**Hand-over after the customer visit: unmanned surveillance helicopter**

The customer flies camera patrols for coastguard and police forces. Its crews launch from small clearings and decks, hover over one spot, and bring the pictures home by radio. It wants 30 helicopters a year.

What they need:

- **Payload:** 5 kg, counting the camera turret and whatever the machine burns or draws on for propulsion. Take-off mass at most 15 kg.
- **Endurance:** 45 minutes at that mass.
- **Camera:** their own zoom block, 38 wide, 58 long and 40 mm high, with a lens barrel 30 mm across and 13 mm long in front. It must turn all round without ever unwinding, look from 15 degrees above the horizon to straight down, and move at 50 degrees a second or more.
- **Size:** rotor at most 2.0 m across. Packed for the van, it must fit 2.0 m long, 0.5 m wide and 1.0 m high, with no flying part taken off.
- **Landing:** rough grass, with at least 25 mm under the camera wherever it points. A firm level landing on the whole undercarriage, taken as 3 g at full mass, must leave nothing bent.
- **Engine or motor failure:** the pilot must still be able to steer it down.
- **Autopilot failure:** the pilot on the ground takes over by radio control and can stop the propulsion. A person beside the machine can stop it too.
- **Weather:** it lives outdoors and flies in rain showers.
- **Electrics:** the crews charge 7.4 V packs, and on-board electronics must run from one.

Our shop is a small machining and sheet-metal works. It cuts no injection or casting moulds, and it has no room for laying up laminates.

# The design

## What 15 kg in the hover asks for

The worst case is 15 kg, or 147 N of lift, for 45 minutes. On a 1.8 m rotor the disc is 2.54 m². The air then moves down at √(147 / (2 × 1.225 × 2.54)) = 4.9 m/s, and the ideal power is 0.71 kW. At an efficiency of 0.6 that is 1.19 kW. The tail and gear losses bring it to about 1.3 kW.

| Choice | Taken | Alternative | Why it loses |
|---|---|---|---|
| Power | 26 cm³ two-stroke, 1.77 kW | Battery | 1.3 kW × 0.75 h = 0.98 kWh. At 200 Wh/kg that is 4.9 kg, the whole payload |
| Rotor | 1.8 m | 1.4 m | The main rotor alone needs 1.19 × 0.9 / 0.7 = 1.53 kW. With the tail, nothing is left of the 1.67 kW at the mast |
| Stability | Paddle flybar | Gyros for roll and pitch | If they fail, the pilot who takes over has an unstable machine |
| Reduction | Belt, then spur gears | One gear pair | With 18 teeth on the pinion the wheel is 249 mm across, and its teeth run at 18 m/s instead of 9 |

## From 12,500 rpm to 1,375

The belt gives 39/20 and the gears 84/18, together 9.1 to 1. Blade tips run at 130 m/s. The mast gets 11.6 N m rated and 13.5 N m peak.

- The acetal main gear, module 1.5 and 12 mm wide, sees 13.5 / 0.063 = 214 N at its teeth, about 28 MPa at their roots. Warm acetal tires near that stress, so the gear's life must be worked out before release.
- A one-way roller clutch rated at 20.5 N m joins it to the mast. If the engine stops, the rotor runs on.
- A second 84-tooth gear is pinned to the mast below that clutch and drives the tail, so the pilot keeps yaw control on the way down.
- A centrifugal clutch lets the engine idle with the rotor still.
- The engine plate and clutch block are bridged and slide together to tension the belt.

The mast turns in two 6901 bearings between 2 mm side frames. Thin frames are weak sideways, so a folded brace ties the upper bearing block to the deck below.

## Holding the blades

A 260 g blade with its centre at 0.51 m pulls 0.26 × 144² × 0.51 = 2.7 kN. Its 6 mm shoulder screw is in double shear at 48 MPa. With the grip's own pull, the M5 screw in the spindle end carries about 2.9 kN over 14.2 mm², or 204 MPa. Thrust bearings take this load while the blade pitches. The blades swing about their bolts by 100 degrees each way, which also folds them for the van.

Four servos at 90 degrees move the swashplate. At 12 degrees of pitch a blade twists back with 0.26 × 0.066² / 12 × 144² × 0.20 = 0.4 N m, about 8 N in its pitch link. Each servo gives 0.5 / 0.018 = 28 N rated.

## A long shaft and a long pushrod

The tail shaft turns at 6,417 rpm inside a 25 mm boom. An 8 mm steel tube carries the hover's 110 W / 672 = 0.16 N m at 4 MPa, of about 120; whipping sets the layout. With one steady bearing at mid-length it would whip near 5,800 rpm. Two steadies leave a longest span of 320 mm, which whips near 12,000.

The tail servo can push 1.2 / 0.012 = 100 N. The 5 mm sleeved pushrod would buckle at about 26 N if unguided. Guides on the left strut's stay and on the tailplane clamp cut the longest span to 407 mm, good for about 140 N.

## The turret

It hangs on four rubber mounts below the floor, ahead of the mast. A slip ring allows endless pan. A belt of 20 to 60 teeth turns the 0.4 N m servo into 1.1 N m after losses. A smaller servo tilts the camera ball directly. A ball weighing 0.27 kg and 10 mm out of balance needs 0.03 N m, against 0.2 N m rated.

## Pieces and how they are made

At 30 a year, everything comes from programs, jigs and simple forms.

| Family | Material | Process, and what it asks |
|---|---|---|
| Side frames, floor, shelf, payload tray | Aluminium 6061-T6, 2 mm | Laser-cut; flat |
| Decks, blocks, boom clamps | 6061-T6 | Milled; a deck's bearing seats bored in one set-up |
| Hub, grips, cage, cross beams | Aluminium 7075-T6 | Milled; inside corners take a cutter |
| Mast, spindle, shafts | Steel 42CrMo4 | Turned, ground; plain diameters |
| Main and tail gears | Acetal | Milled blank, hobbed |
| Skids, legs | Stainless 304 tube, 14 × 0.7 | Bent or notched, welded |
| Boom, struts | 6061-T6 tube | Sawn |
| Canopy halves | ASA | Vacuum-formed, routed; must leave the form sideways |
| Vent panels | Aluminium 5052-H32, 0.8 mm | Laser-perforated, pressed |
| Turret shells, boom clamps for equipment, paddles | PA12 | Sintered from powder |
| Tail blades | Phenolic laminate | Milled from sheet |

Bought: engine, silencer, tank, matched carbon main blades, servos, bearings, belts, mitre gears, camera and radio units.

## Wires, fuel and stopping

One 7.4 V, 7.5 Ah pack feeds the servos directly, each through its own fuse. Two 5 V converters feed the rest. The board hands control to the pilot's receiver. A separate cut-out earths the magneto unless it is held off, and a hand switch on the right frame can earth it too. The main looms run along the left frame and the boom, away from the exhaust on the right. The fuel hose crosses the frames through grommets.

## Building and opening it

Landing gear and turret come first, then the payload tray, right frame, gearbox, belt and left frame. The engine drops in from above. Swashplate, head, tail and equipment follow. The canopy slides on from the front and is held by four screws; the main blades go on last. A servo comes out from outside, because its nuts are bonded behind the frame.

## Check against the brief

Release of the model below waits for the changes asked for here: lighter parts, a bypass round the control board, a radio stop, sealed plugs, rust protection and the load's straps. None of the six is in it yet.

| Target | Verdict |
|---|---|
| 15 kg with 5 kg payload | Missed on the present estimate. The budget was 9.7 kg dry with a 1 kg turret, or 13.7 kg at take-off. The pieces add up to about 11.4 kg, so 15.4 kg. To be weighed. Parts that carry neither rotor, tray nor legs, canopy and avionics case first, must shed at least 0.4 kg and whatever the other changes weigh, at some cost in stiffness. Whether they can spare that much is still to be worked out. Turret and fuel use about 1.7 kg of the payload; the other 3.3 kg hangs in two buckled straps, to be packed with the machine but not yet in the model, from a tray under the floor, below the mast and clear of the exhaust. At 3 g each strap pulls 49 N, 43 mm from the tray's screws: 2.1 N m / 26.7 mm³ = 79 MPa, of about 240 |
| 45 minutes | Met by the pack, by calculation; fuel to be tested. One litre, 0.74 kg, allows about 760 g/kWh. At the 8 A the wiring is sized for, a 5.6 Ah pack would last 42 minutes, then the controls would die. The pack has 8 × 0.75 / 0.8 = 7.5 Ah, with a fifth in reserve |
| Camera | Fits: the barrel's rim is √(49² + 15²) = 51 mm from the ball's centre, inside a wall at 58 mm. Endless pan, +20 to −90 degrees, drives set for 60 degrees a second |
| Rotor 2.0 m | Met, 1.8 m |
| Packed size | Met: 1.80 × 0.45 × 0.90 m, blades folded back and flybar along the boom, tipped to its stop |
| 25 mm under the camera | Met, 30 mm at worst: 105 − √(71² + 23²), with the lens about 72 degrees down and the hood's edge lowest |
| 3 g landing | Met by calculation. A rear leg takes 117 N at 105 mm: 12.3 N m / 93 mm³ = 133 MPa; 304 yields at about 205. The cross beam, at its floor screw, sees 18.3 N m / 168 mm³ = 109 MPa; 7075-T6 yields near 500 |
| Steering without engine | Drive provides it; to be flown |
| Pilot takeover, stopping | Missed if the control board fails: takeover passes through it, and so does the supply, so receiver, servos, yaw gyro and cut-out need a changeover and a feed that bypass it. Stopping from beside the machine is missed too: the hand switch lies under turning blades, so the crew needs a hand-held radio stop. The changeover's circuit, place and looms, and the radio stop's way to the cut-out, are still to be worked out. To be tested |
| Rain | Missed as it stands, for its open plugs and bare steel; to be tested once they are protected. The avionics cover stops 2 mm above its rim, where foam 2 mm thick would hardly be squeezed. The foam is therefore 3 mm thick, and soft, as only the cover's ends are screwed down. Radio, compass, satellite receiver and yaw gyro stand in the open, and the swashplate servos' plugs face up under the canopy's opening for the mast, so all these plugs must be sealed. The mast and shafts are bare steel; their rust protection must be chosen before release |
| 7.4 V pack | Met: the servos take 6 to 8.4 V, and converters make 5 V for the rest |

Weak spots. The first two wait for the customer's answer, the third for its measurement; the fourth is accepted:

- A 3 g landing on one skid puts about 265 MPa in a leg and bends it. The legs are welded to their skid, so unless spare skids complete with legs will do, the tube must be thicker.
- Legs and skids stand in part of the camera's view. So does a load that hangs more than about 110 mm below the tray. If the crews can't work round the legs, these must be reshaped. The load must also stay behind the notch in the tray's front edge, 91 mm ahead of the mast: when the camera looks aft and 18 degrees up or down, its hood reaches back to 169 − √(71² + 23²) = 94 mm. That leaves 3 mm for the turret's sway on its rubber mounts, which is still to be worked out; the load may have to start farther aft.
- With a mast bored to 8 mm, the rotor's sideways rocking is estimated at 26.5 Hz, against 22.9 Hz of rotor speed. Resonance could wreck the head near the crew, so the mast, which bends far more than its brace, is solid. That makes it 12⁴ / (12⁴ − 8⁴) = 1.25 times as stiff, and lifts the estimate to 26.5 × √1.25 = 29.6 Hz at most. The margin is still thin and must be measured before the rotor first turns.
- The tank sits 77 mm to the right, so burning it dry moves the balance by 0.74 × 77 / 15 = 4 mm.

design.py (build123d, millimetres) builds the pieces and their assembly, and ends with product, the parts list, where each made piece names the folder of its shop programs. Part 1 of 5:

FILE: design.py
"""Unmanned surveillance helicopter: petrol engine, Bell-Hiller rotor, shaft-driven tail, camera turret.

x points to the helicopter's left, y aft (a station), z up; the mast stands at x = y = 0.
"""
import math
from contextlib import contextmanager
from functools import cache

from build123d import *


# A turned piece is two lists of (diameter, length), from z = 0 upward: its outside, and its bore (0 where solid).
EDGE_BREAK = 0.3
BEARINGS = {"F683": (3, 7, 3), "684": (4, 9, 4), "MR126": (6, 12, 4), "686": (6, 13, 5), "F686": (6, 13, 5), "688": (8, 16, 5),
            "6800": (10, 19, 5), "6900": (10, 22, 6), "6901": (12, 24, 6), "6804": (20, 32, 7), "6805": (25, 37, 7)}  # ISO 15: bore, outside, width
SEAT = {size: round(outside - 0.01, 2) for size, (_, outside, _) in BEARINGS.items()}  # ISO 286 M7, mid-field
BONDED_SEAT = {size: round(outside + 0.03, 2) for size, (_, outside, _) in BEARINGS.items()}  # with room for retaining compound
FLANGES, FLANGE_SEAT = {"F683": (8.1, 0.8), "F686": (15, 1.1)}, (8.5, 0.8)
PIN_SEAT = {2.5: 2.48, 3: 2.98}  # for pins ISO 2338 m6
JOURNAL = {size: bore + 0.005 for size, (bore, _, _) in BEARINGS.items()}  # ISO 286 k5, mid-field
BONDED = {bore: round(bore - 0.02, 2) for bore in (6, 8, 10, 12)}  # shafts that slide home through their bearings, and take retaining compound
CLEAR = {2: 2.4, 2.5: 2.9, 3: 3.4, 4: 4.5, 5: 5.5}  # ISO 273 clearance holes
WASHERS = {"M2.5": (2.7, 6, 0.5), "M3": (3.2, 7, 0.5), "M4": (4.3, 9, 0.8)}  # ISO 7089
SHOULDER_SCREWS = {4: (7, 3, 2, 3, 7), 6: (10, 4.5, 3, 5, 9.5)}  # ISO 7379: head, its height, key, thread, its length
PILOT = {2.2: 1.7, 2.9: 2.3}  # for tapping screws in nylon

# ---------------------------------------------------------------- landing gear
GEAR_TUBE, GEAR_WALL, HALF_TRACK, LEG_LEAN = 14, 0.7, 218, 20
LEG_STATIONS, LEG_LENGTH, LEG_COPE, LEG_PIN_D = (-120, 106), 322, 4, 3.5
LEG_PLUG = [(12.5, 40), (GEAR_TUBE, 2)], [(9, 22), (0, 20)]  # it backs the thin tube in the beam's eye
SKID_TAIL, SKID_STRAIGHT, SKID_BEND, SKID_RISE, SKID_TOE = 190, 425, 60, 50, 22
BEAM_T, BEAM_W, BEAM_EYE, BEAM_SCREW, SLIT = 12, 11, 26, 62, 3
RAIL_UP_LEG, RAIL_SEAT, RAIL_WALL = 282, 12, 1

# ---------------------------------------------------------------- frame
SHEET, FRAME_HALF, FLOOR_Z = 2, 30, 307
DECK_Z = FLOOR_Z + SHEET
BAR, FLOOR_BARS, SHELF_BARS, BAR_SCREW = 10, (-264, -100, 88), (112, 170), 18
SHELF_Z = 576
LOWER_DECK_Z, UPPER_DECK_Z, DECK_T, DECK_SCREWS = 420, 468, 8, (-72, 0, 72)
MAST_BLOCK_Z, MAST_BLOCK_T, BLOCK_SCREWS = 544, 10, (-8, 8)
BRACE_Y, BRACE_SCREW, BRACE_FOOT, BRACE_FOOT_SCREWS = -17, 16, (20, 36), (13, 31)  # the foot and its screws reach ahead from the mast block's face
CLUTCH_BLOCK_Z, CLUTCH_BLOCK_T, CLUTCH_BLOCK_SCREWS = 342, 10, (-28, 6)
ENGINE_Z, ENGINE_PLATE_T, ENGINE_BOLT, ENGINE_PILOT, ENGINE_PLATE_SCREWS = 430, 8, 19, 28, (-30, 8, 46)
BRIDGE_Y, BRIDGE_T, BRIDGE_SCREW, BELT_TAKE_UP = -36, 3, 10, 2  # the bridge's face, from the crankshaft
BOOM_CLAMPS, CLAMP_T, CLAMP_SCREWS = (128, 216), 12, (-20, -11)
FRAME_OUTLINE = [(-288, DECK_Z, 2), (104, DECK_Z, 6), (136, 410, 40), (226, 452, 12), (226, 512, 12), (180, SHELF_Z, 6), (102, SHELF_Z, 6),
                 (80, 554, 10), (-58, 554, 14), (-94, 500, 20), (-98, ENGINE_Z + 3, 12), (-228, ENGINE_Z + 3, 8), (-288, 360, 14)]
FRAME_WINDOWS = [[(-61, 432, 4), (61, 432, 4), (61, 466, 4), (-61, 466, 4)],
                 [(-104, 328, 8), (-46, 328, 8), (-46, 410, 8), (-104, 410, 8)],
                 [(-32, 328, 8), (68, 328, 5), (-32, 402, 5)], [(-18, 410, 4), (92, 330, 5), (116, 410, 8)],
                 [(-164, 324, 8), (-118, 324, 8), (-118, 412, 8), (-222, 412, 8), (-258, 366, 5), (-164, 364, 8)],
                 [(140, 486, 6), (204, 486, 6), (204, 500, 2), (220, 500, 3), (217, 514, 3), (176, 556, 6), (112, 556, 6), (112, 500, 6), (140, 500, 2)],
                 [(-62, 479, 4), (62, 479, 4), (62, 488, 4), (-62, 488, 4)],
                 [(22, 523, 6), (68, 523, 6), (68, 543, 6), (22, 543, 6)], [(-64, 523, 4), (-22, 523, 6), (-22, 543, 6), (-52, 543, 6)],
                 [(86, 424, 6), (130, 424, 6), (130, 458, 6), (86, 458, 6)],
                 [(-11, 495, 6), (11, 495, 6), (11, 538, 6), (-11, 538, 6)], [(75, 480, 6), (99, 480, 6), (99, 508, 6), (75, 508, 6)]]
FLOOR_OUTLINE = [(36, -298, 10), (48, -215, 20), (48, -150, 10), (84, -134, 8), (88, -106, 4), (124, -104, 8), (124, 56, 12), (86, 84, 10), (86, 130, 8)]  # left half
FLOOR_WINDOWS = [(-24, 24, -250, -135), (-108, -42, 34, 62), (-14, 14, -34, 18), (-20, 20, 46, 76), (-20, 20, -88, -60), (-97, -57, -86, 16), (-46, 46, 99, 121)]
SWITCH_AT, STOP_SWITCH_AT, POST_D, CROSS_POST_LENGTH, HOSE_HOLE = (92, 536), (120, 391), 8, 2 * FRAME_HALF, (-183, 318)
TIE_HOLES = [(-85, 480), (-75, 480), (75, 444), (100, 518), (-200, 324), (-200, 333), (150, 424)]
FLOOR_TIE, PLATE_TIE, YOKE_WIRE_Z, YOKE_TIE_Z = (70, -131), 48, 88, 58
LOAD_TRAY_HALF, LOAD_TRAY_DROP, LOAD_STRAPS = 50, 8, (-60, 45)  # half width, gap under the floor, stations of the load's straps
TRAY_SPACER = [(8, LOAD_TRAY_DROP)], [(3.4, LOAD_TRAY_DROP)]

# ---------------------------------------------------------------- drive: 39/20 x 84/18 = 9.1 to 1; tail 84/18 = 4.67 turns a rotor turn
MODULE, MAIN_TEETH, PINION_TEETH, BACKLASH = 1.5, 84, 18, 0.12
GEAR_CENTRES = MODULE * (MAIN_TEETH + PINION_TEETH) / 2
GEAR_Z, GEAR_T, GEAR_BOLT_R, GEAR_WINDOWS = 451, 12, 19.5, (40, 28)  # the windows' circle and their diameter
TAIL_GEAR_HUB, TAIL_GEAR_T, PICKUP_R, MAGNET, MAGNET_FLOOR = (28, 9), 6, 48, (3, 3), 1
BELT_PITCH, BELT_LINE, BELT_TEETH, BELT_CENTRES, BELT_W, BELT_Z = 5, 0.57, (20, 39), 112.7, 15, 365  # HTD 375-5M-15
ENGINE_Y = -GEAR_CENTRES - BELT_CENTRES
CYLINDER = (-50, 34)  # the ports' station and height from the engine's foot
THROTTLE_AT, THROTTLE_ARM = (61, CYLINDER[0] - 16, CYLINDER[1]), 14
CARBURETTOR_INLET = (68, ENGINE_Y + CYLINDER[0] + 8, ENGINE_Z + CYLINDER[1] - 24)
SILENCER_X, SILENCER_FOOT, PIPE_X, PIPE_D, PIPE_WALL, PIPE_DROP, PIPE_BEND, PIPE_RUN = -78, -66, -84, 14, 0.7, 72, 42, 92
PIPE_DIP, PIPE_TIP = 50, 22  # it blows down between the legs, behind the camera and well ahead of the fuel couplings
PIPE_SEAT, OUTLET_PINCH, HANGER_T = 18, (-13, -13), 1  # the pinch screw: station and height from the pipe's end
PIPE_Z = ENGINE_Z + SILENCER_FOOT - PIPE_DROP - PIPE_BEND
HANGER_SCREWS = [(x, FLOOR_Z - BEAM_T / 2 - PIPE_Z) for x in (5, 14)]
MAST_D, MAST_FOOT, MAST_TOP = 12, 422, 705
SHAFT_FOOT = LOWER_DECK_Z + DECK_T - 5
PINION_PIN, PINION_FACE, BELL_PIN, PULLEY_PIN = 17, (22, 14), 4, 23
BELL_Z, CLUTCH_Z, CLUTCH_D, CLUTCH_T, CLUTCH_BOSS = 384, 404, 49.6, 8, 6
CLUTCH = [(20, CLUTCH_BOSS), (CLUTCH_D, CLUTCH_T), (18, 4)], [(SEAT["688"], 5), (13, 1), (8, CLUTCH_T), (12.01, 4)]
PINION = [(12.5, 12), (18, 10), (MODULE * (PINION_TEETH + 2), 14), (12.5, 3.8)], [(10, 39.8)]
GEAR_HUB = [(46, 6), (30, 20)], [(21.97, 26)]
FREEWHEEL, FREEWHEEL_PIN = (16, 22, 26), 5.5  # HFL1626: bore, outside, width
FREEWHEEL_SLEEVE, SLEEVE_FILLET = ([(FREEWHEEL[0], 43.5), (21, 2.5)], [(MAST_D, 46)]), 0.5
FREEWHEEL_WASHER = [(28, 1)], [(FREEWHEEL[0] + 0.2, 1)]
CLUTCH_BELL = [(18, 8), (55, 22)], [(10, 12), (50, 7), (52, 11)]
CLUTCH_LINER = [(51.9, 11)], [(50, 11)]
MAST_COLLAR = [(20, 9), (15, 1)], [(12.1, 10)]
PULLEY_SPACER = [(12.5, 1.5)], [(10.1, 1.5)]
MAST_STEP, MAST_SLIDE, SCREW_FLAT = MAST_BLOCK_Z + 6, MAST_D - 0.04, 0.3  # above its upper bearing the mast is a running fit in the swashplate's ball
MAST = [(BONDED[MAST_D], MAST_STEP - MAST_FOOT), (MAST_SLIDE, MAST_TOP - MAST_STEP)], []  # solid, to keep the rotor's rocking above its speed
LAYSHAFT, LAYSHAFT_FOOT = ([(BONDED[10], 111)], []), BELT_Z - 3
CLUTCH_SHAFT, CLUTCH_SHAFT_FOOT = ([(12.5, 3), (BONDED[10], 51), (BONDED[8], 6)], []), CLUTCH_BLOCK_Z + 1
TAKE_OFF_SHAFT = [(BONDED[10], 73), (BONDED[6], 14)], []
MITRE_TEETH, MITRE_NOSE, MITRE_BACK, MITRE_PIN = 20, 6, 20, 16  # module 1; distances from the cone's apex
CAP_R, CAP_WALL, CAP_END, CAP_HEIGHT, CAP_EAR, CAP_SCREW = 14.5, 1.8, 27.5, 37.5, 3, 17.5  # the grease cap over the front mitre pair

# ---------------------------------------------------------------- rotor head: X along a blade, Y toward its leading edge, Z from the blades' plane
ROTOR_R, ROTOR_Z, ROTOR_AZIMUTH = 900, 719, 104.3
COLLECTIVE, TEETER, FLAP, DROOP = 4.5, 22, 0.9, 1.7
HUB_HALF, HUB_W, HUB_FOOT, HUB_NECK, HUB_BOLT_Z, CHEEK = 19, 22, -43, 18, -30, (9, 12)
GRIP_ROOT, GRIP_FLAT, FORK_ROOT, BLADE_BOLT, BLADE_ROOT_T, FORK_GAP = 21, 11, 101, 116, 14, 14.2
BLADE_PIN, CHEEK_BUSH = 6, ([(9.02, 4.5), (12, 1.2)], [(6, 5.7)])  # ISO 7379 shoulder; the bushes carry it right up to the blade
GRIP = [(25, 113)], [(SEAT["6800"], 5), (16, 1), (11.5, 57), (SEAT["688"], 50)]  # bores
ARM_SCREWS, GREASE_SCREWS = (63, 75), (34, 50)
SPINDLE = [(7.99, 24), (9.99, 140), (7.99, 24)], [(5, 15), (0, 158), (5, 15)]
SPINDLE_WASHER = [(13, 2)], [(5.1, 2)]
DAMPER_SEAT = (15.2, 3)
DAMPER_SHIM = [(14, 1.4), (12.6, 0.8)], [(10.1, 2.2)]
FLYBAR_Z, FLYBAR_D, FLYBAR_HALF, PADDLE_ROOT, PADDLE_THREAD = 36, 4, 268, 218, 14
SEESAW_HALF, SEESAW_W, SEESAW_T, SEESAW_BALL, CHEEK_HALF = 22, 16, 13, 15, 7
TEETER_STOP, STOP_RIB = 23, 5  # at this angle the seesaw lands on a rib between the hub's cheeks
CAGE_IN, CAGE_OUT, CAGE_T = (18, 23), (22, 30), 8
CAGE_RELIEF = (13, 7, 6)  # under the two corners that dip toward the seesaw links: from X, from Y, depth
FLYBAR_SPACER = [(5.5, 1)], [(4.1, 1)]
FLYBAR_SLEEVE = (5, 0.4, 2 * SEESAW_HALF - 8)
PIVOT_SPACER = [(4.3, 1)], [(3.1, 1)]
PADDLE_COLLAR = [(12, 8)], [(4.1, 8)]
STIFFENER = (12, 6, 84)  # diameters at root and tip, length
LEVER_T, MIXER_Y, MIXER_ARMS = 6, 27, (-14, 22)
PHASE_COLLAR, GUIDE_PIN_AT = ([(26, 10)], [(MAST_D, 10)]), (9, -5)
HUB_BORE, WASHOUT_BORE = MAST_D - 0.03, MAST_D + 0.03
WASHOUT_Z, WASHOUT_HALF, WASHOUT_PIVOT, WASHOUT_ARMS, WASHOUT_LINK = -83, 10, 9, (-35, 16), 35
SWASH_Z, SWASH_DROP, SWASH_ARM, GUIDE_Y = -118, 10, 44, 38
SWASH_INNER = [(BEARINGS["6805"][0] - 0.03, 7), (28.5, 2), (42, 8)], [(19, 9.5), (22.03, 7.5)]  # GE 12 C, in retaining compound so that its ball stays free
LINK_CRANK, BLADE_ROOT_R, BLADE_FOLD = 45, 11, (-100, 100)
# Blade sections: span from the bolt, chord, leading edge ahead of the bolt, thickness.
MAIN_BLADE = [(-14, 36, 15, 19), (20, 36, 15, 19), (80, 66, 19, 9.5), (764, 66, 19, 8.5), (ROTOR_R - BLADE_BOLT, 54, 10, 6)]
PADDLE_NUT = 42  # from the root, so that the thread lies where the rod is no longer bent
PADDLE = [(0, 30, 18, 10), (26, 62, 20, 10), (96, 62, 20, 9), (107, 50, 12, 6)]

# ---------------------------------------------------------------- servos and links
SERVO_CASE, SERVO_HOLES, SERVO_TAB = (-10, 30, 20), [(x, y) for x in (-14, 34) for y in (-5, 5)], 2.5  # standard servo: 40 x 20, holes 48 x 10
SERVO_X, NUT_BAR_T, HORN_FACE, HORN_HOLES = FRAME_HALF + SHEET + SERVO_TAB, 3, 13, (12, 18)
# Output's station and height, and the way its case points.
SWASH_SERVOS, TAIL_SERVO, THROTTLE_SERVO = [(-52, 505, 1), (52, 505, -1)], (156, 451, 1), (-245, 343, -1)
BALL_D, BALL_NECK, BALL_TOP, EYE_D, EYE_T, EYE_LENGTH, ROD_D, ROD_SHORT, ROD_THREAD = 5.5, 4, 2.5, 8.5, 2.4, 15, 2.5, 8, 9

# ---------------------------------------------------------------- tail
BOOM_D, BOOM_WALL, BOOM_Z, TAIL_Y, TAIL_X, TAIL_R, TAIL_PITCH = 25, 1, 490, 1120, 62, 156, 5
CARTRIDGE_NOSE, CARTRIDGE_SCREW = MITRE_BACK + 1, 13
BOOM_FROM, BOOM_TO = GEAR_CENTRES + CARTRIDGE_NOSE + 2, TAIL_Y - CARTRIDGE_NOSE - 2
CARTRIDGE = [(24.9, 2), (22.8, 24)], [(SEAT["686"], 5), (10, 16), (SEAT["686"], 5)]
STUB_SHAFT, COUPLER_PIN = ([(BONDED[6], 50)], []), 6
COUPLER = [(8, 1), (14, 23)], [(6, 11), (8.2, 13)]
MITRE_SPACER = [(8, 1)], [(6.1, 1)]
DRIVE_TUBE, DRIVE_TUBE_GROUND, DRIVE_TUBE_END, DRIVE_PIN, STEADIES = (8, 0.5), 7.95, 60, 5, (440, 740)
STEADY = [(22.6, 3), (19.6, 2.5), (22.6, 3)], [(13, 3.5), (15.92, 5)]
CASE_SPAN, CASE_WALL, CASE_FRONT, CASE_HALF = (-21, 13), 5, -48, 16  # the span lies between the bearings' flanges
CASE_WALLS = [sorted(x + s * (FLANGES["F686"][1] + t) for t in (0, CASE_WALL)) for s, x in zip((-1, 1), CASE_SPAN)]
COVER_WALL, COVER_BOSS, COVER_SCREWS = 2, 8, [(-11.5, z) for z in (-12.5, 12.5)]
TAIL_SHAFT = [(BONDED[6], 95)], []
TAIL_HUB = [(5.99, 18), (7.6, 1), (14, 14), (7.6, 1), (5.99, 18)], [(3, 10), (0, 32), (3, 10)]
TAIL_GRIP, TAIL_GRIP_ROOT, TAIL_BALL, TAIL_FORK, TAIL_BOLT = ([(16, 38)], [(SEAT["MR126"], 4), (9, 5.5), (SEAT["MR126"], 28.5)]), 8, 16, 31, 39
TAIL_ROOT_T, TAIL_FORK_GAP = 5, 5.3
TAIL_PIN, TAIL_BUSH = 4, ([(7.02, 5.7)], [(4, 5.7)])  # ISO 7379 shoulder; the bushes are pressed in until they meet the blade
TAIL_WASHER = [(10, 1.5)], [(3.1, 1.5)]
TAIL_BLADE = [(-8, 19, 8, 7.5), (9, 19, 8, 7.5), (26, 29, 9, 3.8), (110, 29, 9, 3), (TAIL_R - TAIL_BOLT, 25, 6, 2.6)]
TAIL_FOLD, TAIL_LAG = (-87, 95), {"A": 0, "B": 76}
SLIDER_X, TAIL_LINK, CRANK_ARMS = 27, 23, (22, 24)
TAIL_SLEEVE = [(8, 18.9)], [(6.1, 18.9)]
GRIP_SPACER = [(7.6, 5.5)], [(6.1, 5.5)]
LINK_BUSH = [(3, 5.2)], [(2.05, 5.2)]
SLIDER_SLEEVE = [(10, 1), (JOURNAL["688"], 17)], [(6.1, 18)]
SLIDER_SPACER = [(9.5, 7)], [(8.1, 7)]
PUSHROD_SLEEVE, ROD_GUIDE = (5, 1.2, 900), 7
PUSHROD_Z = BOOM_Z - CASE_HALF - 1 - LEVER_T - BALL_NECK
FIN = [(-58, 20, 14), (10, 108, 6), (40, 96, 6), (10, 8, 30), (16, -20, 40), (70, -124, 6), (28, -132, 8), (-48, -26, 20)]  # from the tail shaft
FIN_SCREWS, FIN_T = [(-15, -7), (-15, 7)], 3
TAILPLANE = [(0, -40, 16), (92, 40, 8), (92, 77, 6), (0, 34, 30), (-92, 77, 6), (-92, 40, 8)]  # from its clamp
TAILPLANE_Y, PAD_Z, PAD_SCREWS, BOOM_RING = 890, 19, (-12, 12), 32
STRUT_D, STRUT_WALL, STRUT_TOP, STRUT_FOOT, STRUT_SEAT, TONGUE = 8, 1, (22, TAILPLANE_Y, 484), (78, 138, FLOOR_Z - 6), 13, 3.5
STRUT_END = [(10, 38)], [(0, 18), (8.1, 20)]
TRAY_Y, TRAY_SPAN, STAY_X = 470, (-54, 94), 20
TRAY_Z, COMPASS_Y, RADIO_Y = BOOM_Z + 16.5, 524, 442
GPS_Y, GPS_Z, GPS_DISC, DISC_T, AERIAL_Y, AERIAL_LENGTH = 672, BOOM_Z + 23, 82, 0.5, 686, 150

# ---------------------------------------------------------------- turret
TURRET_Y, TURRET_D, TURRET_WALL, TILT_Z, PAN, TILT = -169, 126, 2, 105, 20, 33
BALL_R, BALL_HALF, HOOD_REACH, SHELL_TOP = 60, 27, 71, 227
HOOD = [(42, 6), (46, 15)], [(34, 13), (40.1, 8)]
# Inside
MOUNT_H, MOUNTS = 20, [(x, y) for x in (-38, 38) for y in (-28, 28)]
MOUNT_THREADS = {3: 3.5, 4: 5}  # depths in a rubber mount's inserts
PLATE_T, BASE_Z, BASE_SCREW_R, HOUSING_SCREW_R, SPINDLE_SCREW_R = 3, 229, 57, 23.5, 16
DRAIN_D, DRAIN_Z = 4, 4.5  # through the base's wall, with their sills just under its floor
PLATE_Z = FLOOR_Z - MOUNT_H - PLATE_T
PAN_HOUSING = [(38, 3), (54, 5), (38, 13)], [(SEAT["6804"], 7), (28, 7), (SEAT["6804"], 7)]
YOKE_TOP, YOKE_HALF, YOKE_W, YOKE_SCREWS = 221, 31, 44, [(x, y) for x in (-22, 22) for y in (-16, 16)]
PAN_SPINDLE = [(40, 6), (23.5, 2), (BEARINGS["6804"][0] - 0.03, 37)], [(14, 40), (9, 2), (14, 3)]  # ISO 286 f7, mid-field: it slides through both bearings
PAN_TEETH, PAN_CENTRES, PAN_BELT_Z, PAN_TAKE_UP = (20, 60), 37.8, 258, 4  # 160-2GT-6
TRUNNION = [(26, 2), (12.5, 6), (JOURNAL["6800"], 6)], [(7.5, 14)]
TRUNNION_SLOT, SLOT_MOUTH = 12.7, 1  # the left arm's fork for the trunnion's neck, and its lead-in
TRUNNION_SCREW, MICRO_SERVO_HOLES, SEAM_SCREWS = 9.5, (-8.5, 19.5), (32, 62)
CAMERA, LID_SCREWS = (38, 58, 40), [(0, 50), (0, -50), (50, 0)]

# ---------------------------------------------------------------- tank and avionics
TANK, TANK_AT, TANK_PAD, TANK_STRAPS = (80, 170, 84), (-77, -55), 5, (-75, -5)
BATTERY, BATTERY_Y, BATTERY_PAD, BATTERY_STRAPS, STRAP_W, STRAP_T = (50, 170, 25), -8, 3, (-45, 30), 16, 1.5
BOX, BOX_AT, BOX_WALL, ISOLATOR_H = (80, 132, 14), (82, -22), 2, 10
BOARD, BOARD_Z = (68, 108, 1.6), 6
BOARD_HOLES = [(x, y) for x in (-29, 29) for y in (-49, 49)]
BOX_SCREWS = [(x, y) for x in (-35, 35) for y in (-61, 61)]
ISOLATORS = [(x, y) for x in (-20, 20) for y in (-59, 59)]
PLUG_ROW = 27  # the two rows of sockets, from the board's middle
HOUSING_H, HOUSING_WALL, GASKET_T, EAVES, COVER_POSTS = 36, 1.6, 2, 2, [(0, y) for y in (-62, 62)]  # the closed room over the plugs
# Notches in its rim: place, way through, and width.
PORTS = {"Battery lead": (-39.2, -4, (1, 0, 0), 6.6), "Front loom": (-20, -65.2, (0, 1, 0), 7.6), "Rear loom": (-20, 65.2, (0, 1, 0), 8), "Cut-out lead": (10, -65.2, (0, 1, 0), 3),
         "Turret loom": (21, -65.2, (0, 1, 0), 5), "Boom loom": (21, 65.2, (0, 1, 0), 5.6), "Receiver lead": (10, 65.2, (0, 1, 0), 3)}
# Every servo has a fuse and a bus resistor of its own.
SERVO_NETS = {name: [f"V_{name}", "GND", f"BUS_{name}"] for name in ("FR", "FL", "THROTTLE", "RR", "RL", "TAIL", "PAN", "TILT")}
# The board's sockets: family, row, place along the row, and the nets from pin 1 on.
SOCKETS = {"J1": ("XT30", -1, -4, ["GND", "VBAT"]),
           "J2": ("XH", -1, -28.5, [*SERVO_NETS["FR"], *SERVO_NETS["FL"], *SERVO_NETS["THROTTLE"], "5V_PICKUP", "GND", "ROTOR_PULSE"]),
           "J3": ("XH", -1, 24.5, [*SERVO_NETS["RR"], *SERVO_NETS["RL"], *SERVO_NETS["TAIL"], "5V_GYRO", "GND", "BUS_GYRO", "BUS_TAIL", "SWITCH", "GND"]),
           "J4": ("PH", 1, -40, ["5V_CUTOUT", "GND", "RUN"]),
           "J5": ("PH", 1, -23, [*SERVO_NETS["PAN"], *SERVO_NETS["TILT"], "5V_CAMERA", "CAMERA_TX", "VIDEO"]),
           "J6": ("PH", 1, -4.5, ["5V_IMU", "GND", "IMU_TX", "IMU_RX"]),
           "J7": ("PH", 1, 18, ["5V_RADIO", "GND", "RADIO_TX", "RADIO_RX", "VIDEO", "5V_COMPASS", "GND", "SCL", "SDA", "5V_GPS", "GND", "GPS_TX", "GPS_RX"]),
           "J8": ("PH", 1, 40, ["5V_PILOT", "GND", "PILOT_BUS"])}
# Bought electronic units: size, middle of the underside, plug, and the face that carries its socket.
UNITS = {"Battery": (BATTERY, (0, BATTERY_Y, DECK_Z + BATTERY_PAD), "XT30", (0, 0, 1)),
         "Attitude unit": ((36, 56, 22), (*BOX_AT, DECK_Z + ISOLATOR_H + BOX[2] + SHEET), "JST GH 4", (0, 1, 0)),
         "Receiver": ((42, 28, 14), (62, 70, DECK_Z), "JST GH 3", (0, 0, 1)),
         "Ignition cut-out": ((16, 30, 9), (46, -117, DECK_Z), "JST GH 3", (0, 0, 1)),
         "Yaw gyro": ((30, 34, 20), (0, sum(SHELF_BARS) / 2, SHELF_Z + SHEET), "JST PH 4", (0, -1, 0)),
         "Compass": ((34, 72, 19), (0, COMPASS_Y, TRAY_Z), "JST GH 4", (1, 0, 0)),
         "Radio": ((32, 46, 16), (0, RADIO_Y, TRAY_Z), "JST GH 5", (1, 0, 0)),
         "Satellite receiver": ((36, 36, 12), (0, GPS_Y, GPS_Z + DISC_T), "JST GH 4", (0, -1, 0))}
PLUGS = {"PH": (2, 1.8, 4.5, 4.5), "GH": (1.25, 1.3, 4.2, 3), "SH": (1, 1, 2.8, 2.5), "XT30": (0, 10.2, 5.2, 6)}  # JST, Amass: pitch, ends, width, depth

# ---------------------------------------------------------------- canopy
CANOPY_WALL, CANOPY_SEAM = 1.3, 0.16
SEAM_STRAP, SEAM_STRAPS = (32, 2), {"Bow": (1.2, 6.75), "Brow": (9.47, 9.7), "Roof": (11.9, 14.6)}  # width and thickness; from and to which waterline
CANOPY_END = 285
# Waterlines, belly to collar: height, nose station, half width, fullness of the bow, taper behind the mast.
CANOPY_LINES = [
    (212, -150, 14, 3.7, 0), (217, -262, 62, 3.7, 2), (221, -339, 105, 3.7, 4), (224, -401, 139, 3.2, 6),
    (250, -462, 153, 2.3, 8), (279, -531, 155, 1.7, 12), (298, -529, 156, 1.6, 14), (364, -494, 156, 2.0, 18),
    (440, -446, 153, 2.8, 20), (506, -376, 141, 3.4, 20), (553, -292, 121, 3.5, 16), (572, -200, 97, 3.3, 8),
    (584, -94, 70, 2.4, -4), (592, -82, 66, 2.3, -4), (614, -80, 64, 2.3, -4), (623, -67, 53, 2.3, -4),
    (625, -48, 34, 2.3, -4), (627, -28, 14, 2.3, 0)]
# Outlines are corners with their radii. Side view: station, height.
CANOPY_TRIM = [(-262, 200, 0), (-262, 231, 11), (-140, 244, 400), (-40, 247, 24), (-2, 320, 90), (135, 398, 300),
               (276, 523, 26), (200, 573, 200), (22, 630, 11), (22, 650, 0)]
SIDE_WINDOW = [(-136, 547, 24), (-228, 556, 160), (-292, 524, 150), (-368, 449, 400), (-427, 373, 30), (-418, 340, 16),
               (-118, 332, 42), (-72, 398, 40), (-118, 484, 200)]
REAR_WINDOW = [(-78, 572, 34), (110, 575, 400), (190, 562, 60), (222, 532, 14), (120, 460, 260), (-42, 441, 36), (-70, 520, 130)]
ROOF_TILT = 30  # the openings on top are cut from ahead and above; their corners: across, up the slope
NOSE_WINDOW = [(0, -262, 14), (40, -185, 200), (68, -66, 34), (42, -39, 30), (-42, -39, 30), (-68, -66, 34), (-40, -185, 200)]
TOP_HATCH = [(38, -4, 32), (44, 104, 90), (73, 150, 18), (48, 186, 36), (-48, 186, 36), (-73, 150, 18), (-44, 104, 90), (-38, -4, 32)]
MAST_SLOT = [(52, 251, 50), (52, 385, 8), (-52, 385, 8), (-52, 251, 50)]
SIDE_POST = (139, 421)  # station, height
BELLY_POST = (24, -288)  # across, station
GROMMET_HOLE, GROMMET_T, SIDE_POST_LENGTH, BELLY_POST_LENGTH = 9, 8, 111.5, 83.5
MESH_T, MESH_PITCH, MESH_HOLE, MESH_LAP, BOND_LINE = 0.8, 7.5, 6, 8, 0.15
MESH_DEGREE = 8  # of the spline face that a panel is pressed to
SWITCH_PORT, PORT_CORNERS = (-120, 71, 547), [(24, 8), (18, 16), (-8, 14)]  # the six-sided finger hole in the right rear mesh: its middle, half of its corners


# ================================================================ features
def outline(corners):
    """A face on XY from corners (x, y) or (x, y, radius)."""
    spots, arcs = [Vector(c[0], c[1]) for c in corners], []
    for k, corner in enumerate(corners):
        here, radius = spots[k], corner[2] if len(corner) > 2 else 0
        back, on = (spots[k - 1] - here).normalized(), (spots[(k + 1) % len(spots)] - here).normalized()
        half = math.radians(back.get_angle(on)) / 2
        reach = radius / math.tan(half)
        arcs.append([here + back * reach, here + (back + on).normalized() * (radius / math.sin(half) - radius), here + on * reach] if radius else [here])
    edges = []
    for arc, after in zip(arcs, arcs[1:] + arcs[:1]):
        if len(arc) == 3:
            edges.append(Edge.make_three_point_arc(*arc))
        if (after[0] - arc[-1]).length > 1e-6:
            edges.append(Edge.make_line(arc[-1], after[0]))
    face = Face(Wire(edges))
    return face if face.normal_at().Z > 0 else -face


def sin(degrees):
    return math.sin(math.radians(degrees))


def cos(degrees):
    return math.cos(math.radians(degrees))


def drill(plane, spots, d, depth):
    """Flat-bottomed holes at spots of the plane, into the piece being built."""
    with Locations(plane), Locations(*spots):
        Cylinder(d / 2, depth, align=(Align.CENTER, Align.CENTER, Align.MAX), mode=Mode.SUBTRACT)


def pad(plane, face, height, mode=Mode.ADD):
    """Extrudes a face, or corners as for outline(), from the plane."""
    extrude(plane * (outline(face) if isinstance(face, list) else face), amount=height, dir=plane.z_dir, mode=mode)


def cut(plane, face, height):
    pad(plane, face, height, Mode.SUBTRACT)


def boss(plane, spots, d, height):
    with Locations(plane), Locations(*spots):
        Cylinder(d / 2, height, align=(Align.CENTER, Align.CENTER, Align.MIN))


def oblong(x0, x1, y0, y1, radius=0):
    return [(x0, y0, radius), (x1, y0, radius), (x1, y1, radius), (x0, y1, radius)]


def centred(width, length, radius=0, at=(0, 0)):
    return oblong(at[0] - width / 2, at[0] + width / 2, at[1] - length / 2, at[1] + length / 2, radius)


def both_sides(corners):
    """An outline from its +X half."""
    return corners + [(-x, *rest) for x, *rest in reversed(corners)]


def half_turn(corners):
    """An outline that repeats after half a turn."""
    return corners + [(-x, -y, *rest) for x, y, *rest in corners]


def ring_of(radius, count, start=0):
    return [(radius * cos(start + 360 * k / count), radius * sin(start + 360 * k / count)) for k in range(count)]


def level(z):
    return Plane.XY.offset(z)


def facing(origin, normal, x_dir=None):
    return Plane(origin=origin, z_dir=normal, x_dir=x_dir)


def hole(mouth, outward, d, depth):
    drill(facing(mouth, outward), MIDDLE, d, depth)


def lead_in(plane, spots, d):
    """Chamfers the mouths of bores."""
    with Locations(plane), Locations(*spots):
        Cone(d / 2, d / 2 + EDGE_BREAK, EDGE_BREAK, align=(Align.CENTER, Align.CENTER, Align.MAX), mode=Mode.SUBTRACT)


def cross_hole(z, d, along=(1, 0, 0)):
    hole(Vector(0, 0, z) + Vector(along) * 40, along, d, 80)


def length_of(profile):
    return sum(length for _, length in profile[0])


def contour(steps, inward):
    """(radius, z) along one side of a turned piece, with both ends chamfered."""
    points, z = [], 0
    for d, length in steps:
        points += [(d / 2, z), (d / 2, z + length)]
        z += length
    (first, _), (last, _), edge = points[0], points[-1], EDGE_BREAK * (z > 6)
    start = [(first - inward * edge, 0), (first, edge)] if first and edge else points[:1]
    end = [(last, z - edge), (last - inward * edge, z)] if last and edge else points[-1:]
    return start + points[1:-1] + end


def turned(profile):
    """Revolves a turned piece about Z."""
    outside, bore = profile
    revolve(Plane.XZ * outline(contour(outside, 1) + contour(bore or [(0, length_of(profile))], -1)[::-1]), Axis.Z)


def make_turned(profile):
    """Spacers, liners and plain shafts: pieces that the lathe alone finishes."""
    with BuildPart() as piece:
        turned(profile)
    return piece.part


def tube(d, wall, length):
    boss(Plane.XY, MIDDLE, d, length)
    drill(level(length), MIDDLE, d - 2 * wall, length)


def bent(d, wall, first, *bends):
    """Rod or tube that runs up Z; each bend is (angle toward X, radius, straight after it)."""
    path = [Edge.make_line((0, 0, 0), (0, 0, first))]
    for angle, radius, straight in bends:
        start, heading = path[-1] @ 1, path[-1] % 1
        knee = [start + heading.rotate(Axis.Y, a / 2) * (2 * radius * sin(abs(a) / 2)) for a in (0, angle / 2, angle)]
        path += [Edge.make_three_point_arc(*knee), Edge.make_line(knee[2], knee[2] + heading.rotate(Axis.Y, angle) * straight)]
    sweep(Face(Wire.make_circle(d / 2), [Wire.make_circle(d / 2 - wall)] if wall else []), Wire(path))


def gear_face(teeth):
    """Involute teeth of 20 degrees, the first on +X."""
    pitch = MODULE * teeth / 2
    base, root, tip = pitch * cos(20), pitch - 1.25 * MODULE, pitch + MODULE

    def flank(radius, side, middle):
        involute = [math.degrees(math.tan(a) - a) for a in (math.radians(20), math.acos(min(1, base / radius)))]
        angle = middle + side * (90 / teeth - math.degrees(BACKLASH / 2 / pitch) + involute[0] - involute[1])
        return Vector(radius * cos(angle), radius * sin(angle))

    radii, edges = [max(base, root) + (tip - max(base, root)) * (k / 4) ** 1.5 for k in range(5)], []
    for middle in (360 * k / teeth for k in range(teeth)):
        edges += [Edge.make_spline([flank(r, side, middle) for r in radii]) for side in (-1, 1)]
        edges += [Edge.make_line(flank(root, side, middle), flank(base, side, middle)) for side in (-1, 1) if base > root]
        edges += [Edge.make_line(flank(tip, -1, middle), flank(tip, 1, middle)), Edge.make_line(flank(root, 1, middle), flank(root, -1, middle + 360 / teeth))]
    return Face(Wire(edges))


def wing(sections, trailing_edge, droop=0):
    """Lofts NACA four-digit sections along X, leading edge toward +Y."""
    faces = []
    for span, chord, lead, thick in sections:
        sag = max(0, span - sections[1][0]) * sin(droop)
        shares = [1 - cos(7.5 * k) for k in range(13)]
        half = [5 * thick * (0.2969 * t ** 0.5 - 0.126 * t - 0.3516 * t ** 2 + 0.2843 * t ** 3 - 0.1036 * t ** 4) + trailing_edge * t / 2 for t in shares]
        points = [Vector(span, lead - chord * shares[abs(k)], math.copysign(half[abs(k)], k) - sag) for k in range(-12, 13)]
        faces.append(Face(Wire([Edge.make_spline(points, parameters=list(range(25))), Edge.make_line(points[-1], points[0])])))
    loft(faces, ruled=True)


MIDDLE = [(0, 0)]
UP, DOWN, LEFT, RIGHT, AFT, AHEAD = (Vector(v) for v in ((0, 0, 1), (0, 0, -1), (1, 0, 0), (-1, 0, 0), (0, 1, 0), (0, -1, 0)))
SIDES = (-1, 1)


# ================================================================ canopy
ROOF_VIEW = Plane.XY.rotated((ROOF_TILT, 0, 0))


def waterline(v):
    """The fair curve that the rows of CANOPY_LINES pull on, at row number v."""
    rows = CANOPY_LINES
    rows = [[2 * a - b for a, b in zip(rows[0], rows[1])], *rows, [2 * a - b for a, b in zip(rows[-1], rows[-2])]]
    k = max(0, min(int(v), len(rows) - 4))
    t = v - k
    pull = ((1 - t) ** 3, 3 * t ** 3 - 6 * t * t + 4, -3 * t ** 3 + 3 * t * t + 3 * t + 1, t ** 3)
    return [sum(p * row[i] for p, row in zip(pull, rows[k:k + 4])) / 6 for i in range(5)]


def skin_point(v, s, inset=0.0):
    """A point of waterline v; s runs from -1 (right, aft) through 0 (nose) to 1. inset: depth under the outer skin."""
    if inset:
        return skin_point(v, s) - skin_normal(v, s) * inset
    z, nose, half, full, taper = waterline(v)
    y = nose + (CANOPY_END - nose) * s * s
    x = half * math.sqrt(1 - max(y / nose, 0) ** full) - taper * (max(y, 0) / CANOPY_END) ** 2
    return Vector(math.copysign(x, s), y, z)


def skin_normal(v, s, step=0.001):
    return (skin_point(v, s + step) - skin_point(v, s - step)).cross(skin_point(v + step, s) - skin_point(v - step, s)).normalized()


@cache
def pod(inset):
    """The solid inside the skin, lofted through its waterlines."""
    count, sections = 3 * (len(CANOPY_LINES) - 1), []
    for k in range(count + 1):
        points = [skin_point(k / 3, i / 14, inset) for i in range(-14, 15)]
        if k in (0, count):
            points = [Vector(p.X, p.Y, points[14].Z) for p in points]
        sections.append(Wire([Edge.make_spline(points, parameters=list(range(29))), Edge.make_line(points[-1], points[0])]))
    return Solid.make_loft(sections)


@cache
def make_canopy_right():
    with BuildPart() as half:
        extrude(Plane.YZ.offset(-CANOPY_SEAM / 2) * outline([*CANOPY_TRIM, (-560, 650, 0), (-560, 200, 0)]), amount=200, dir=(-1, 0, 0))
        add(pod(0), mode=Mode.INTERSECT)
        add(pod(CANOPY_WALL), mode=Mode.SUBTRACT)
        for window in (SIDE_WINDOW, REAR_WINDOW):
            extrude(Plane.YZ * outline(window), amount=200, dir=(-1, 0, 0), mode=Mode.SUBTRACT)
        for opening in (NOSE_WINDOW, TOP_HATCH, MAST_SLOT):
            extrude(ROOF_VIEW.offset(490) * outline(opening), amount=150, mode=Mode.SUBTRACT)
        drill(Plane.YZ, [SIDE_POST], GROMMET_HOLE, 200)
        drill(Plane.XY.offset(240), [(-BELLY_POST[0], BELLY_POST[1])], GROMMET_HOLE, 40)
    return half.part


def make_canopy_left():
    return mirror(make_canopy_right(), Plane.YZ)


def seam_strap(name):
    """Bonded inside, across the seam, it makes a lap joint of it"""
    (width, thickness), under = SEAM_STRAP, CANOPY_WALL + BOND_LINE
    start, end = SEAM_STRAPS[name]
    rows = [start + (end - start) * k / 8 for k in range(9)]
    outside, inside = ([(p.Y, p.Z) for p in (skin_point(v, 0, inset) for v in rows)] for inset in (-8, 12))
    with BuildPart() as strap:
        pad(Plane.YZ.offset(-width / 2), outside + inside[::-1], width)
        add(pod(under), mode=Mode.INTERSECT)
        add(pod(under + thickness), mode=Mode.SUBTRACT)
    return strap.part


def make_bow_strap():
    return seam_strap("Bow")


def make_brow_strap():
    return seam_strap("Brow")


def make_roof_strap():
    return seam_strap("Roof")


def onto_skin(plane, x, y, start, inset):
    """The point of the skin, at that inset, that lies over (x, y) of the plane, and its (v, s)."""
    v, s = start
    for _ in range(30):
        point = skin_point(v, s, inset)
        ex, ey = x - (point - plane.origin).dot(plane.x_dir), y - (point - plane.origin).dot(plane.y_dir)
        if math.hypot(ex, ey) < 0.01:
            break
        up, aft = ((skin_point(v + dv, s + ds) - skin_point(v, s)) * 1000 for dv, ds in ((0.001, 0), (0, 0.001)))
        a, b, c, d = up.dot(plane.x_dir), aft.dot(plane.x_dir), up.dot(plane.y_dir), aft.dot(plane.y_dir)
        v, s = v + max(-0.5, min(0.5, (d * ex - b * ey) / (a * d - b * c))), s + (a * ey - c * ex) / (a * d - b * c)
    return point, (v, s)


# Window, the view that it is drawn in, and (v, s) of the skin at its middle.
MESHES = {"side": (SIDE_WINDOW, Plane.YZ, (8.3, -0.5)), "rear": (REAR_WINDOW, Plane.YZ, (9.7, -0.79)), "nose": (NOSE_WINDOW, ROOF_VIEW, (8.2, 0))}


@cache
def mesh_layout(name):
    """A mesh panel seen along the press's stroke: that plane, the rim with its bonding lap, and the holes."""
    window, view, middle = MESHES[name]
    normal = skin_normal(*middle)
    plane = Plane(skin_point(*middle), x_dir=Vector(0, 0, 1).cross(normal), z_dir=normal)
    border = outline(window).outer_wire()
    edge = [plane.to_local_coords(onto_skin(view, p.X, p.Y, middle, 0)[0]) for p in border.positions([k / 60 for k in range(60)])]
    edge = [Vector(p.X, p.Y) for p in edge]
    outward = [(b - a).cross(Vector(0, 0, a.cross(b).Z)).normalized() for a, b in zip(edge[-1:] + edge, edge[1:] + edge[:1])]
    field = [tuple(p + n)[:2] for p, n in zip(edge, outward)]

    def in_field(x, y):
        return sum((a[1] > y) != (b[1] > y) and x < a[0] + (y - a[1]) * (b[0] - a[0]) / (b[1] - a[1]) for a, b in zip(field, field[1:] + field[:1])) % 2

    def opening(x, y, radius, sides):
        return [(x + a, y + b) for a, b in ring_of(radius, sides)]

    grid = [(MESH_PITCH * cos(30) * i, MESH_PITCH * (j + i % 2 / 2)) for i in range(-35, 36) for j in range(-25, 26)]
    centres, ports = [c for c in grid if in_field(*c)], []
    if name == "rear":
        middle = plane.to_local_coords(Vector(SWITCH_PORT))
        port = [Vector(middle.X + x, middle.Y + y) for x, y in half_turn(PORT_CORNERS)]
        sides = list(zip(port, port[1:] + port[:1]))
        centres = [c for c in centres if max((Vector(c) - a).cross((b - a).normalized()).Z for a, b in sides) > 5]
        ports = [[tuple(a + (b - a) * (k / 6))[:2] for a, b in sides for k in range(6)]]
    return plane, [p + n * MESH_LAP for p, n in zip(edge, outward)], [opening(*c, MESH_HOLE / 2 / cos(30), 6) for c in centres] + ports


def skin_patch(spots, inset, count=16):
    """The skin at that inset as one fair face, a little larger than those (v, s)."""
    rows, columns = ([min(values) - margin + (max(values) - min(values) + 2 * margin) * k / count for k in range(count + 1)]
                     for values, margin in zip(zip(*spots), (0.05, 0.005)))
    return Face.make_surface_from_array_of_points([[skin_point(v, s, inset) for s in columns] for v in rows], tol=0.05, min_deg=3, max_deg=MESH_DEGREE)


@cache
def mesh_panel(name):
    """Perforated sheet that follows the inside of the canopy, a bond line below it."""
    plane, rim, holes = mesh_layout(name)
    inset, spot, wires = CANOPY_WALL + BOND_LINE, MESHES[name][2], []
    skin = skin_patch([onto_skin(plane, p.X, p.Y, spot, inset)[1] for p in rim], inset)
    for hole in holes:
        corners = []
        for x, y in hole:
            corner, spot = onto_skin(plane, x, y, spot, inset)
            corners.append(plane.to_local_coords(corner))
        wires.append(Wire.make_polygon(corners))
    blank = Solid.extrude(Pos(0, 0, 20) * Face(Wire.make_polygon(rim)), (0, 0, -110))
    patch = (plane.to_local_coords(skin) & blank).faces().sort_by(SortBy.AREA)[-1]
    perforated = patch.make_holes(wires).to_splines(MESH_DEGREE, 1e-9)
    return Solid.extrude(perforated.mirror(Plane.XY), (0, 0, MESH_T)).mirror(Plane.XY)


def make_side_mesh_right():
    return mesh_panel("side")


def make_side_mesh_left():
    return mesh_panel("side").mirror(Plane.YZ)


def make_rear_mesh_right():
    return mesh_panel("rear")


def make_rear_mesh_left():
    """The same blank turned over, so it has the finger hole too"""
    return mesh_panel("rear").mirror(Plane.YZ)


def make_nose_mesh():
    return mesh_panel("nose")


# ================================================================ landing gear
def leg_x(z):
    return HALF_TRACK - (z - GEAR_TUBE / 2) * sin(LEG_LEAN) / cos(LEG_LEAN)


BEAM_EYE_X = leg_x(FLOOR_Z - BEAM_T / 2)
BEAM_PINCH_X = BEAM_EYE_X + 19
LEG_PIN = (FLOOR_Z - BEAM_T / 2 - GEAR_TUBE / 2) / cos(LEG_LEAN)  # up the leg
RAIL_LENGTH = LEG_STATIONS[1] - LEG_STATIONS[0] - 2 * RAIL_SEAT


def make_skid():
    with BuildPart() as skid:
        bent(GEAR_TUBE, GEAR_WALL, SKID_STRAIGHT, (SKID_RISE, SKID_BEND, SKID_TOE))
    return skid.part


def make_leg():
    with BuildPart() as leg:
        tube(GEAR_TUBE, GEAR_WALL, LEG_LENGTH - LEG_COPE)
        cross_hole(-LEG_COPE, GEAR_TUBE)
        cross_hole(LEG_PIN - LEG_COPE, LEG_PIN_D)
    return leg.part


def make_leg_plug():
    return make_pinned(LEG_PLUG, [LEG_PIN - LEG_LENGTH + LEG_PLUG[0][0][1]], LEG_PIN_D)

def make_cross_beam():
    with BuildPart() as beam:
        eye, half, end = BEAM_EYE / 2, BEAM_W / 2, BEAM_PINCH_X + 5
        side = [(BEAM_EYE_X - 24, half, 12), (BEAM_EYE_X - 8, eye - 2, 10), (BEAM_EYE_X + 8, eye - 2, 8), (BEAM_EYE_X + 13, half, 3.2), (end, half, 1)]
        pad(Plane.XY, both_sides([(x, -y, r) for x, y, r in side] + side[::-1]), BEAM_T)
        for s in SIDES:
            lean = Vector(-s * sin(LEG_LEAN), 0, cos(LEG_LEAN))
            hole(Vector(s * BEAM_EYE_X, 0, BEAM_T / 2) + lean * 15, lean, GEAR_TUBE, 30)
            cut(Plane.XY, centred(30, SLIT, 1.4, (s * (BEAM_EYE_X + 17), 0)), BEAM_T)
            hole((s * BEAM_EYE_X, eye, BEAM_T / 2), AFT, LEG_PIN_D, BEAM_EYE)
            hole((s * BEAM_PINCH_X, half, BEAM_T / 2), AFT, CLEAR[4], BEAM_W)
            drill(level(BEAM_T), [(s * BEAM_SCREW, 0)], 4, BEAM_T)
        for x, _ in HANGER_SCREWS:
            hole((PIPE_X + x, half, BEAM_T / 2), AFT, 3, BEAM_W)
    return beam.part


def make_rail():
    with BuildPart() as rail:
        tube(GEAR_TUBE, RAIL_WALL, RAIL_LENGTH)
    return rail.part


def make_rail_clamp():
    """Z along the leg, X along the rail."""
    with BuildPart() as clamp:
        Cylinder(11, 19)
        chamfer(clamp.edges().filter_by(GeomType.CIRCLE), 1.5)
        boss(Plane.YZ, MIDDLE, 18, RAIL_SEAT + 16)
        pad(level(-5), oblong(-19, -8, -4.5, 4.5, 1), 10)
        drill(level(10), MIDDLE, GEAR_TUBE + 0.1, 20)
        drill(Plane.YZ.offset(RAIL_SEAT + 16), MIDDLE, GEAR_TUBE + 0.2, 16)
        cut(level(-10), oblong(-20, 0, -0.75, 0.75), 20)
        hole((-14.5, 5, 0), AFT, CLEAR[3], 10)
    return clamp.part


# ================================================================ frame
# Station and height of every screw through a side frame.
FRAME_SCREWS = {"bars": [(y, DECK_Z + BAR / 2) for y in FLOOR_BARS],
                "shelf": [(y, SHELF_Z - BAR / 2) for y in SHELF_BARS],
                "lower deck": [(y, LOWER_DECK_Z + DECK_T / 2) for y in DECK_SCREWS],
                "upper deck": [(y, UPPER_DECK_Z + DECK_T / 2) for y in DECK_SCREWS],
                "mast block": [(y, MAST_BLOCK_Z + MAST_BLOCK_T / 2) for y in BLOCK_SCREWS],
                "clutch block": [(ENGINE_Y + y, CLUTCH_BLOCK_Z + CLUTCH_BLOCK_T / 2) for y in CLUTCH_BLOCK_SCREWS],
                "engine plate": [(ENGINE_Y + y, ENGINE_Z - ENGINE_PLATE_T / 2) for y in ENGINE_PLATE_SCREWS],
                "boom clamps": [(y, BOOM_Z + z) for y in BOOM_CLAMPS for z in CLAMP_SCREWS]}
FOOT_SCREW = (-17, (BAR + TONGUE) / 2)  # along and across the strut, from its lower eye
CARTRIDGE_SCREW_Y = GEAR_CENTRES + CARTRIDGE_NOSE + CARTRIDGE_SCREW


def make_side_frame():
    """X is the station, Y the height."""
    with BuildPart() as frame:
        pad(Plane.XY, FRAME_OUTLINE, SHEET)
        for window in FRAME_WINDOWS:
            cut(Plane.XY, window, SHEET)
        for y, z, way in (*SWASH_SERVOS, TAIL_SERVO, THROTTLE_SERVO):
            cut(Plane.XY, centred(41, 21, 1, (y + way * 10, z)), SHEET)
            drill(level(SHEET), [(y + way * a, z + b) for a, b in SERVO_HOLES], CLEAR[2.5], SHEET)
        drill(level(SHEET), [*sum(FRAME_SCREWS.values(), []), SIDE_POST, *TIE_HOLES], CLEAR[3], SHEET)
        for name, d in (("clutch block", CLEAR[3]), ("engine plate", CLEAR[4])):  # slots, to tension the belt
            for spot in FRAME_SCREWS[name]:
                cut(Plane.XY, centred(d + BELT_TAKE_UP, d, d / 2 - 0.1, spot), SHEET)
        drill(level(SHEET), [HOSE_HOLE, (CARTRIDGE_SCREW_Y, BOOM_Z)], GROMMET_HOLE, SHEET)
        drill(level(SHEET), [SWITCH_AT, STOP_SWITCH_AT], 6.2, SHEET)
    return frame.part


def make_nut_bar():
    """Bonded inside a frame, so that a servo is changed from outside."""
    with BuildPart() as bar:
        pad(Plane.XY, centred(6, 17, 1.5), NUT_BAR_T)
        drill(level(NUT_BAR_T), [(0, y) for _, y in SERVO_HOLES[:2]], 2.5, NUT_BAR_T)
    return bar.part


def strut_frame(side, top):
    """A strut's eye: Z along the strut toward its other end, X level and outward."""
    here, there = (Vector(side * x, y, z) for x, y, z in ((STRUT_TOP, STRUT_FOOT) if top else (STRUT_FOOT, STRUT_TOP)))
    across = (there - here).cross(UP).normalized()
    return facing(here, there - here, across * math.copysign(1, across.X * side))


def foot_frame(side):
    """The middle of a strut foot's top: Y aft along the strut."""
    eye = strut_frame(side, False)
    return facing(eye.origin - eye.x_dir * FOOT_SCREW[1] + UP * 6, UP, eye.x_dir * side)


def strap_slots():
    return [(middle + s * (width + STRAP_T) / 2, y) for middle, width, stations in ((TANK_AT[0], TANK[0], TANK_STRAPS), (0, BATTERY[0], BATTERY_STRAPS))
            for y in stations for s in SIDES]


def make_floor():
    with BuildPart() as floor:
        pad(Plane.XY, both_sides(FLOOR_OUTLINE), SHEET)
        for window in (centred(64, 100, 10, BOX_AT), *(oblong(*sides, 6) for sides in FLOOR_WINDOWS)):
            cut(Plane.XY, window, SHEET)
        for slot in strap_slots():
            cut(Plane.XY, centred(3, STRAP_W + 3, 1, slot), SHEET)
        top = level(SHEET)
        drill(top, [(s * BAR_SCREW, y) for y in FLOOR_BARS for s in SIDES] + [(s * BELLY_POST[0], BELLY_POST[1]) for s in SIDES], CLEAR[3], SHEET)
        drill(top, [(BOX_AT[0] + x, BOX_AT[1] + y) for x, y in ISOLATORS] + [(FLOOR_TIE[0] + s * 4, FLOOR_TIE[1]) for s in SIDES], CLEAR[3], SHEET)
        drill(top, [(s * BEAM_SCREW, y) for y in LEG_STATIONS for s in SIDES] + [(x, TURRET_Y + y) for x, y in MOUNTS], CLEAR[4], SHEET)
        drill(top, [tuple(foot_frame(s).from_local_coords((0, FOOT_SCREW[0], 0)))[:2] for s in SIDES], CLEAR[4], SHEET)
    return floor.part


def side_taps(stations, z, depth=10, d=3):
    for y in stations:
        for s in SIDES:
            hole((s * FRAME_HALF, y, z), LEFT * s, d, depth)


def bearing_seat(plane, spots, size, through, d=None):
    """A seat from that face, with a lip that touches the outer ring only."""
    _, outside, width = BEARINGS[size]
    drill(plane, spots, d or SEAT[size], width)
    drill(plane, spots, outside - 3, through)
    lead_in(plane, spots, d or SEAT[size])


def make_frame_bar():
    with BuildPart() as bar:
        pad(Plane.XY, centred(2 * FRAME_HALF, BAR), BAR)
        side_taps([0], BAR / 2, 9)
        drill(level(BAR), [(s * BAR_SCREW, 0) for s in SIDES], 3, BAR)
    return bar.part


def deck_blank(waist, layshaft_bearing):
    """A spine with three pairs of arms; both pinions' bearings are bored in it."""
    end = DECK_SCREWS[-1]
    side = [(FRAME_HALF, 5, 1), (waist, 5, 3.2), (waist - 3, waist - 4, 6), (6, waist + 1, 6), (6, end - 14, 6), (15, end - 5, 6), (FRAME_HALF, end - 5, 1),
            (FRAME_HALF, end + 5, 1), (17, end + 5, 3.2), (12, GEAR_CENTRES + 15, 9)]
    pad(Plane.XY, both_sides([(x, -y, r) for x, y, r in side[::-1]] + side), DECK_T)
    side_taps(DECK_SCREWS, DECK_T / 2, 8)
    for y, size in ((-GEAR_CENTRES, layshaft_bearing), (GEAR_CENTRES, "6800")):
        bearing_seat(level(DECK_T), [(0, y)], size, DECK_T)


def make_lower_deck():
    with BuildPart() as deck:
        deck_blank(18, "6900")
        bearing_seat(level(DECK_T), MIDDLE, "6901", DECK_T)
    return deck.part


def make_upper_deck():
    """Its tail is the floor of the front gear cap."""
    with BuildPart() as deck:
        pad(Plane.XY, oblong(-CAP_R, CAP_R, GEAR_CENTRES, GEAR_CENTRES + CAP_END, 1), DECK_T)
        deck_blank(22, "6800")
        drill(level(DECK_T), MIDDLE, GEAR_HUB[0][1][0] + 3, DECK_T)
        drill(level(DECK_T), [(s * CAP_SCREW, DECK_SCREWS[-1]) for s in SIDES], 3, DECK_T)
        drill(level(DECK_T), [(0, BRACE_Y - reach) for reach in BRACE_FOOT_SCREWS], 3, DECK_T)
    return deck.part


def make_mast_block():
    with BuildPart() as block:
        pad(Plane.XY, both_sides([(BRACE_SCREW + 6, BRACE_Y, 3), (FRAME_HALF, -12, 1), (FRAME_HALF, 12, 1), (16, 12, 4), (8, 22, 6), (8, GUIDE_Y, 1)]), MAST_BLOCK_T)
        side_taps(BLOCK_SCREWS, MAST_BLOCK_T / 2)
        bearing_seat(level(MAST_BLOCK_T), MIDDLE, "6901", MAST_BLOCK_T)
        for s in SIDES:
            hole((s * 4, GUIDE_Y, MAST_BLOCK_T / 2), AFT, 3, 10)
            hole((s * BRACE_SCREW, BRACE_Y, MAST_BLOCK_T / 2), AHEAD, 3, 8)
    return block.part


BRACE_RISE = MAST_BLOCK_Z + MAST_BLOCK_T / 2 - UPPER_DECK_Z - DECK_T


def make_mast_brace():
    """A strip folded once, which takes the mast block's side load down to the upper deck; Y up from the deck, Z ahead."""
    with BuildPart() as brace:
        (width, length), half, top = BRACE_FOOT, BRACE_SCREW + 5, BRACE_RISE + MAST_BLOCK_T / 2
        pad(Plane.YZ.offset(-half), [(0, 0, 2 * SHEET), (top, 0), (top, SHEET), (SHEET, SHEET, SHEET), (SHEET, length), (0, length)], 2 * half)
        pad(Plane.XY, both_sides([(width / 2, 0), (width / 2, 12, 10), (half, top - MAST_BLOCK_T, 10), (half, top, 3)]), length, Mode.INTERSECT)
        fillet(brace.edges().filter_by(Axis.Y).group_by(Axis.Z)[-1], 3)
        drill(level(SHEET), [(s * BRACE_SCREW, BRACE_RISE) for s in SIDES], CLEAR[3], SHEET)
        drill(Plane.XZ, [(0, reach) for reach in BRACE_FOOT_SCREWS], CLEAR[3], SHEET)
    return brace.part


def bridge_taps(z):
    for s in SIDES:
        hole((s * BRIDGE_SCREW, BRIDGE_Y, z), AHEAD, 3, 8)


def make_clutch_block():
    with BuildPart() as block:
        pad(Plane.XY, oblong(-FRAME_HALF, FRAME_HALF, BRIDGE_Y, 15, 1), CLUTCH_BLOCK_T)
        for s in SIDES:
            cut(Plane.XY, centred(30, 24, 5.2, (s * FRAME_HALF, sum(CLUTCH_BLOCK_SCREWS) / 2)), CLUTCH_BLOCK_T)
        side_taps(CLUTCH_BLOCK_SCREWS, CLUTCH_BLOCK_T / 2)
        bridge_taps(CLUTCH_BLOCK_T / 2)
        bearing_seat(level(CLUTCH_BLOCK_T), MIDDLE, "6900", CLUTCH_BLOCK_T)
    return block.part
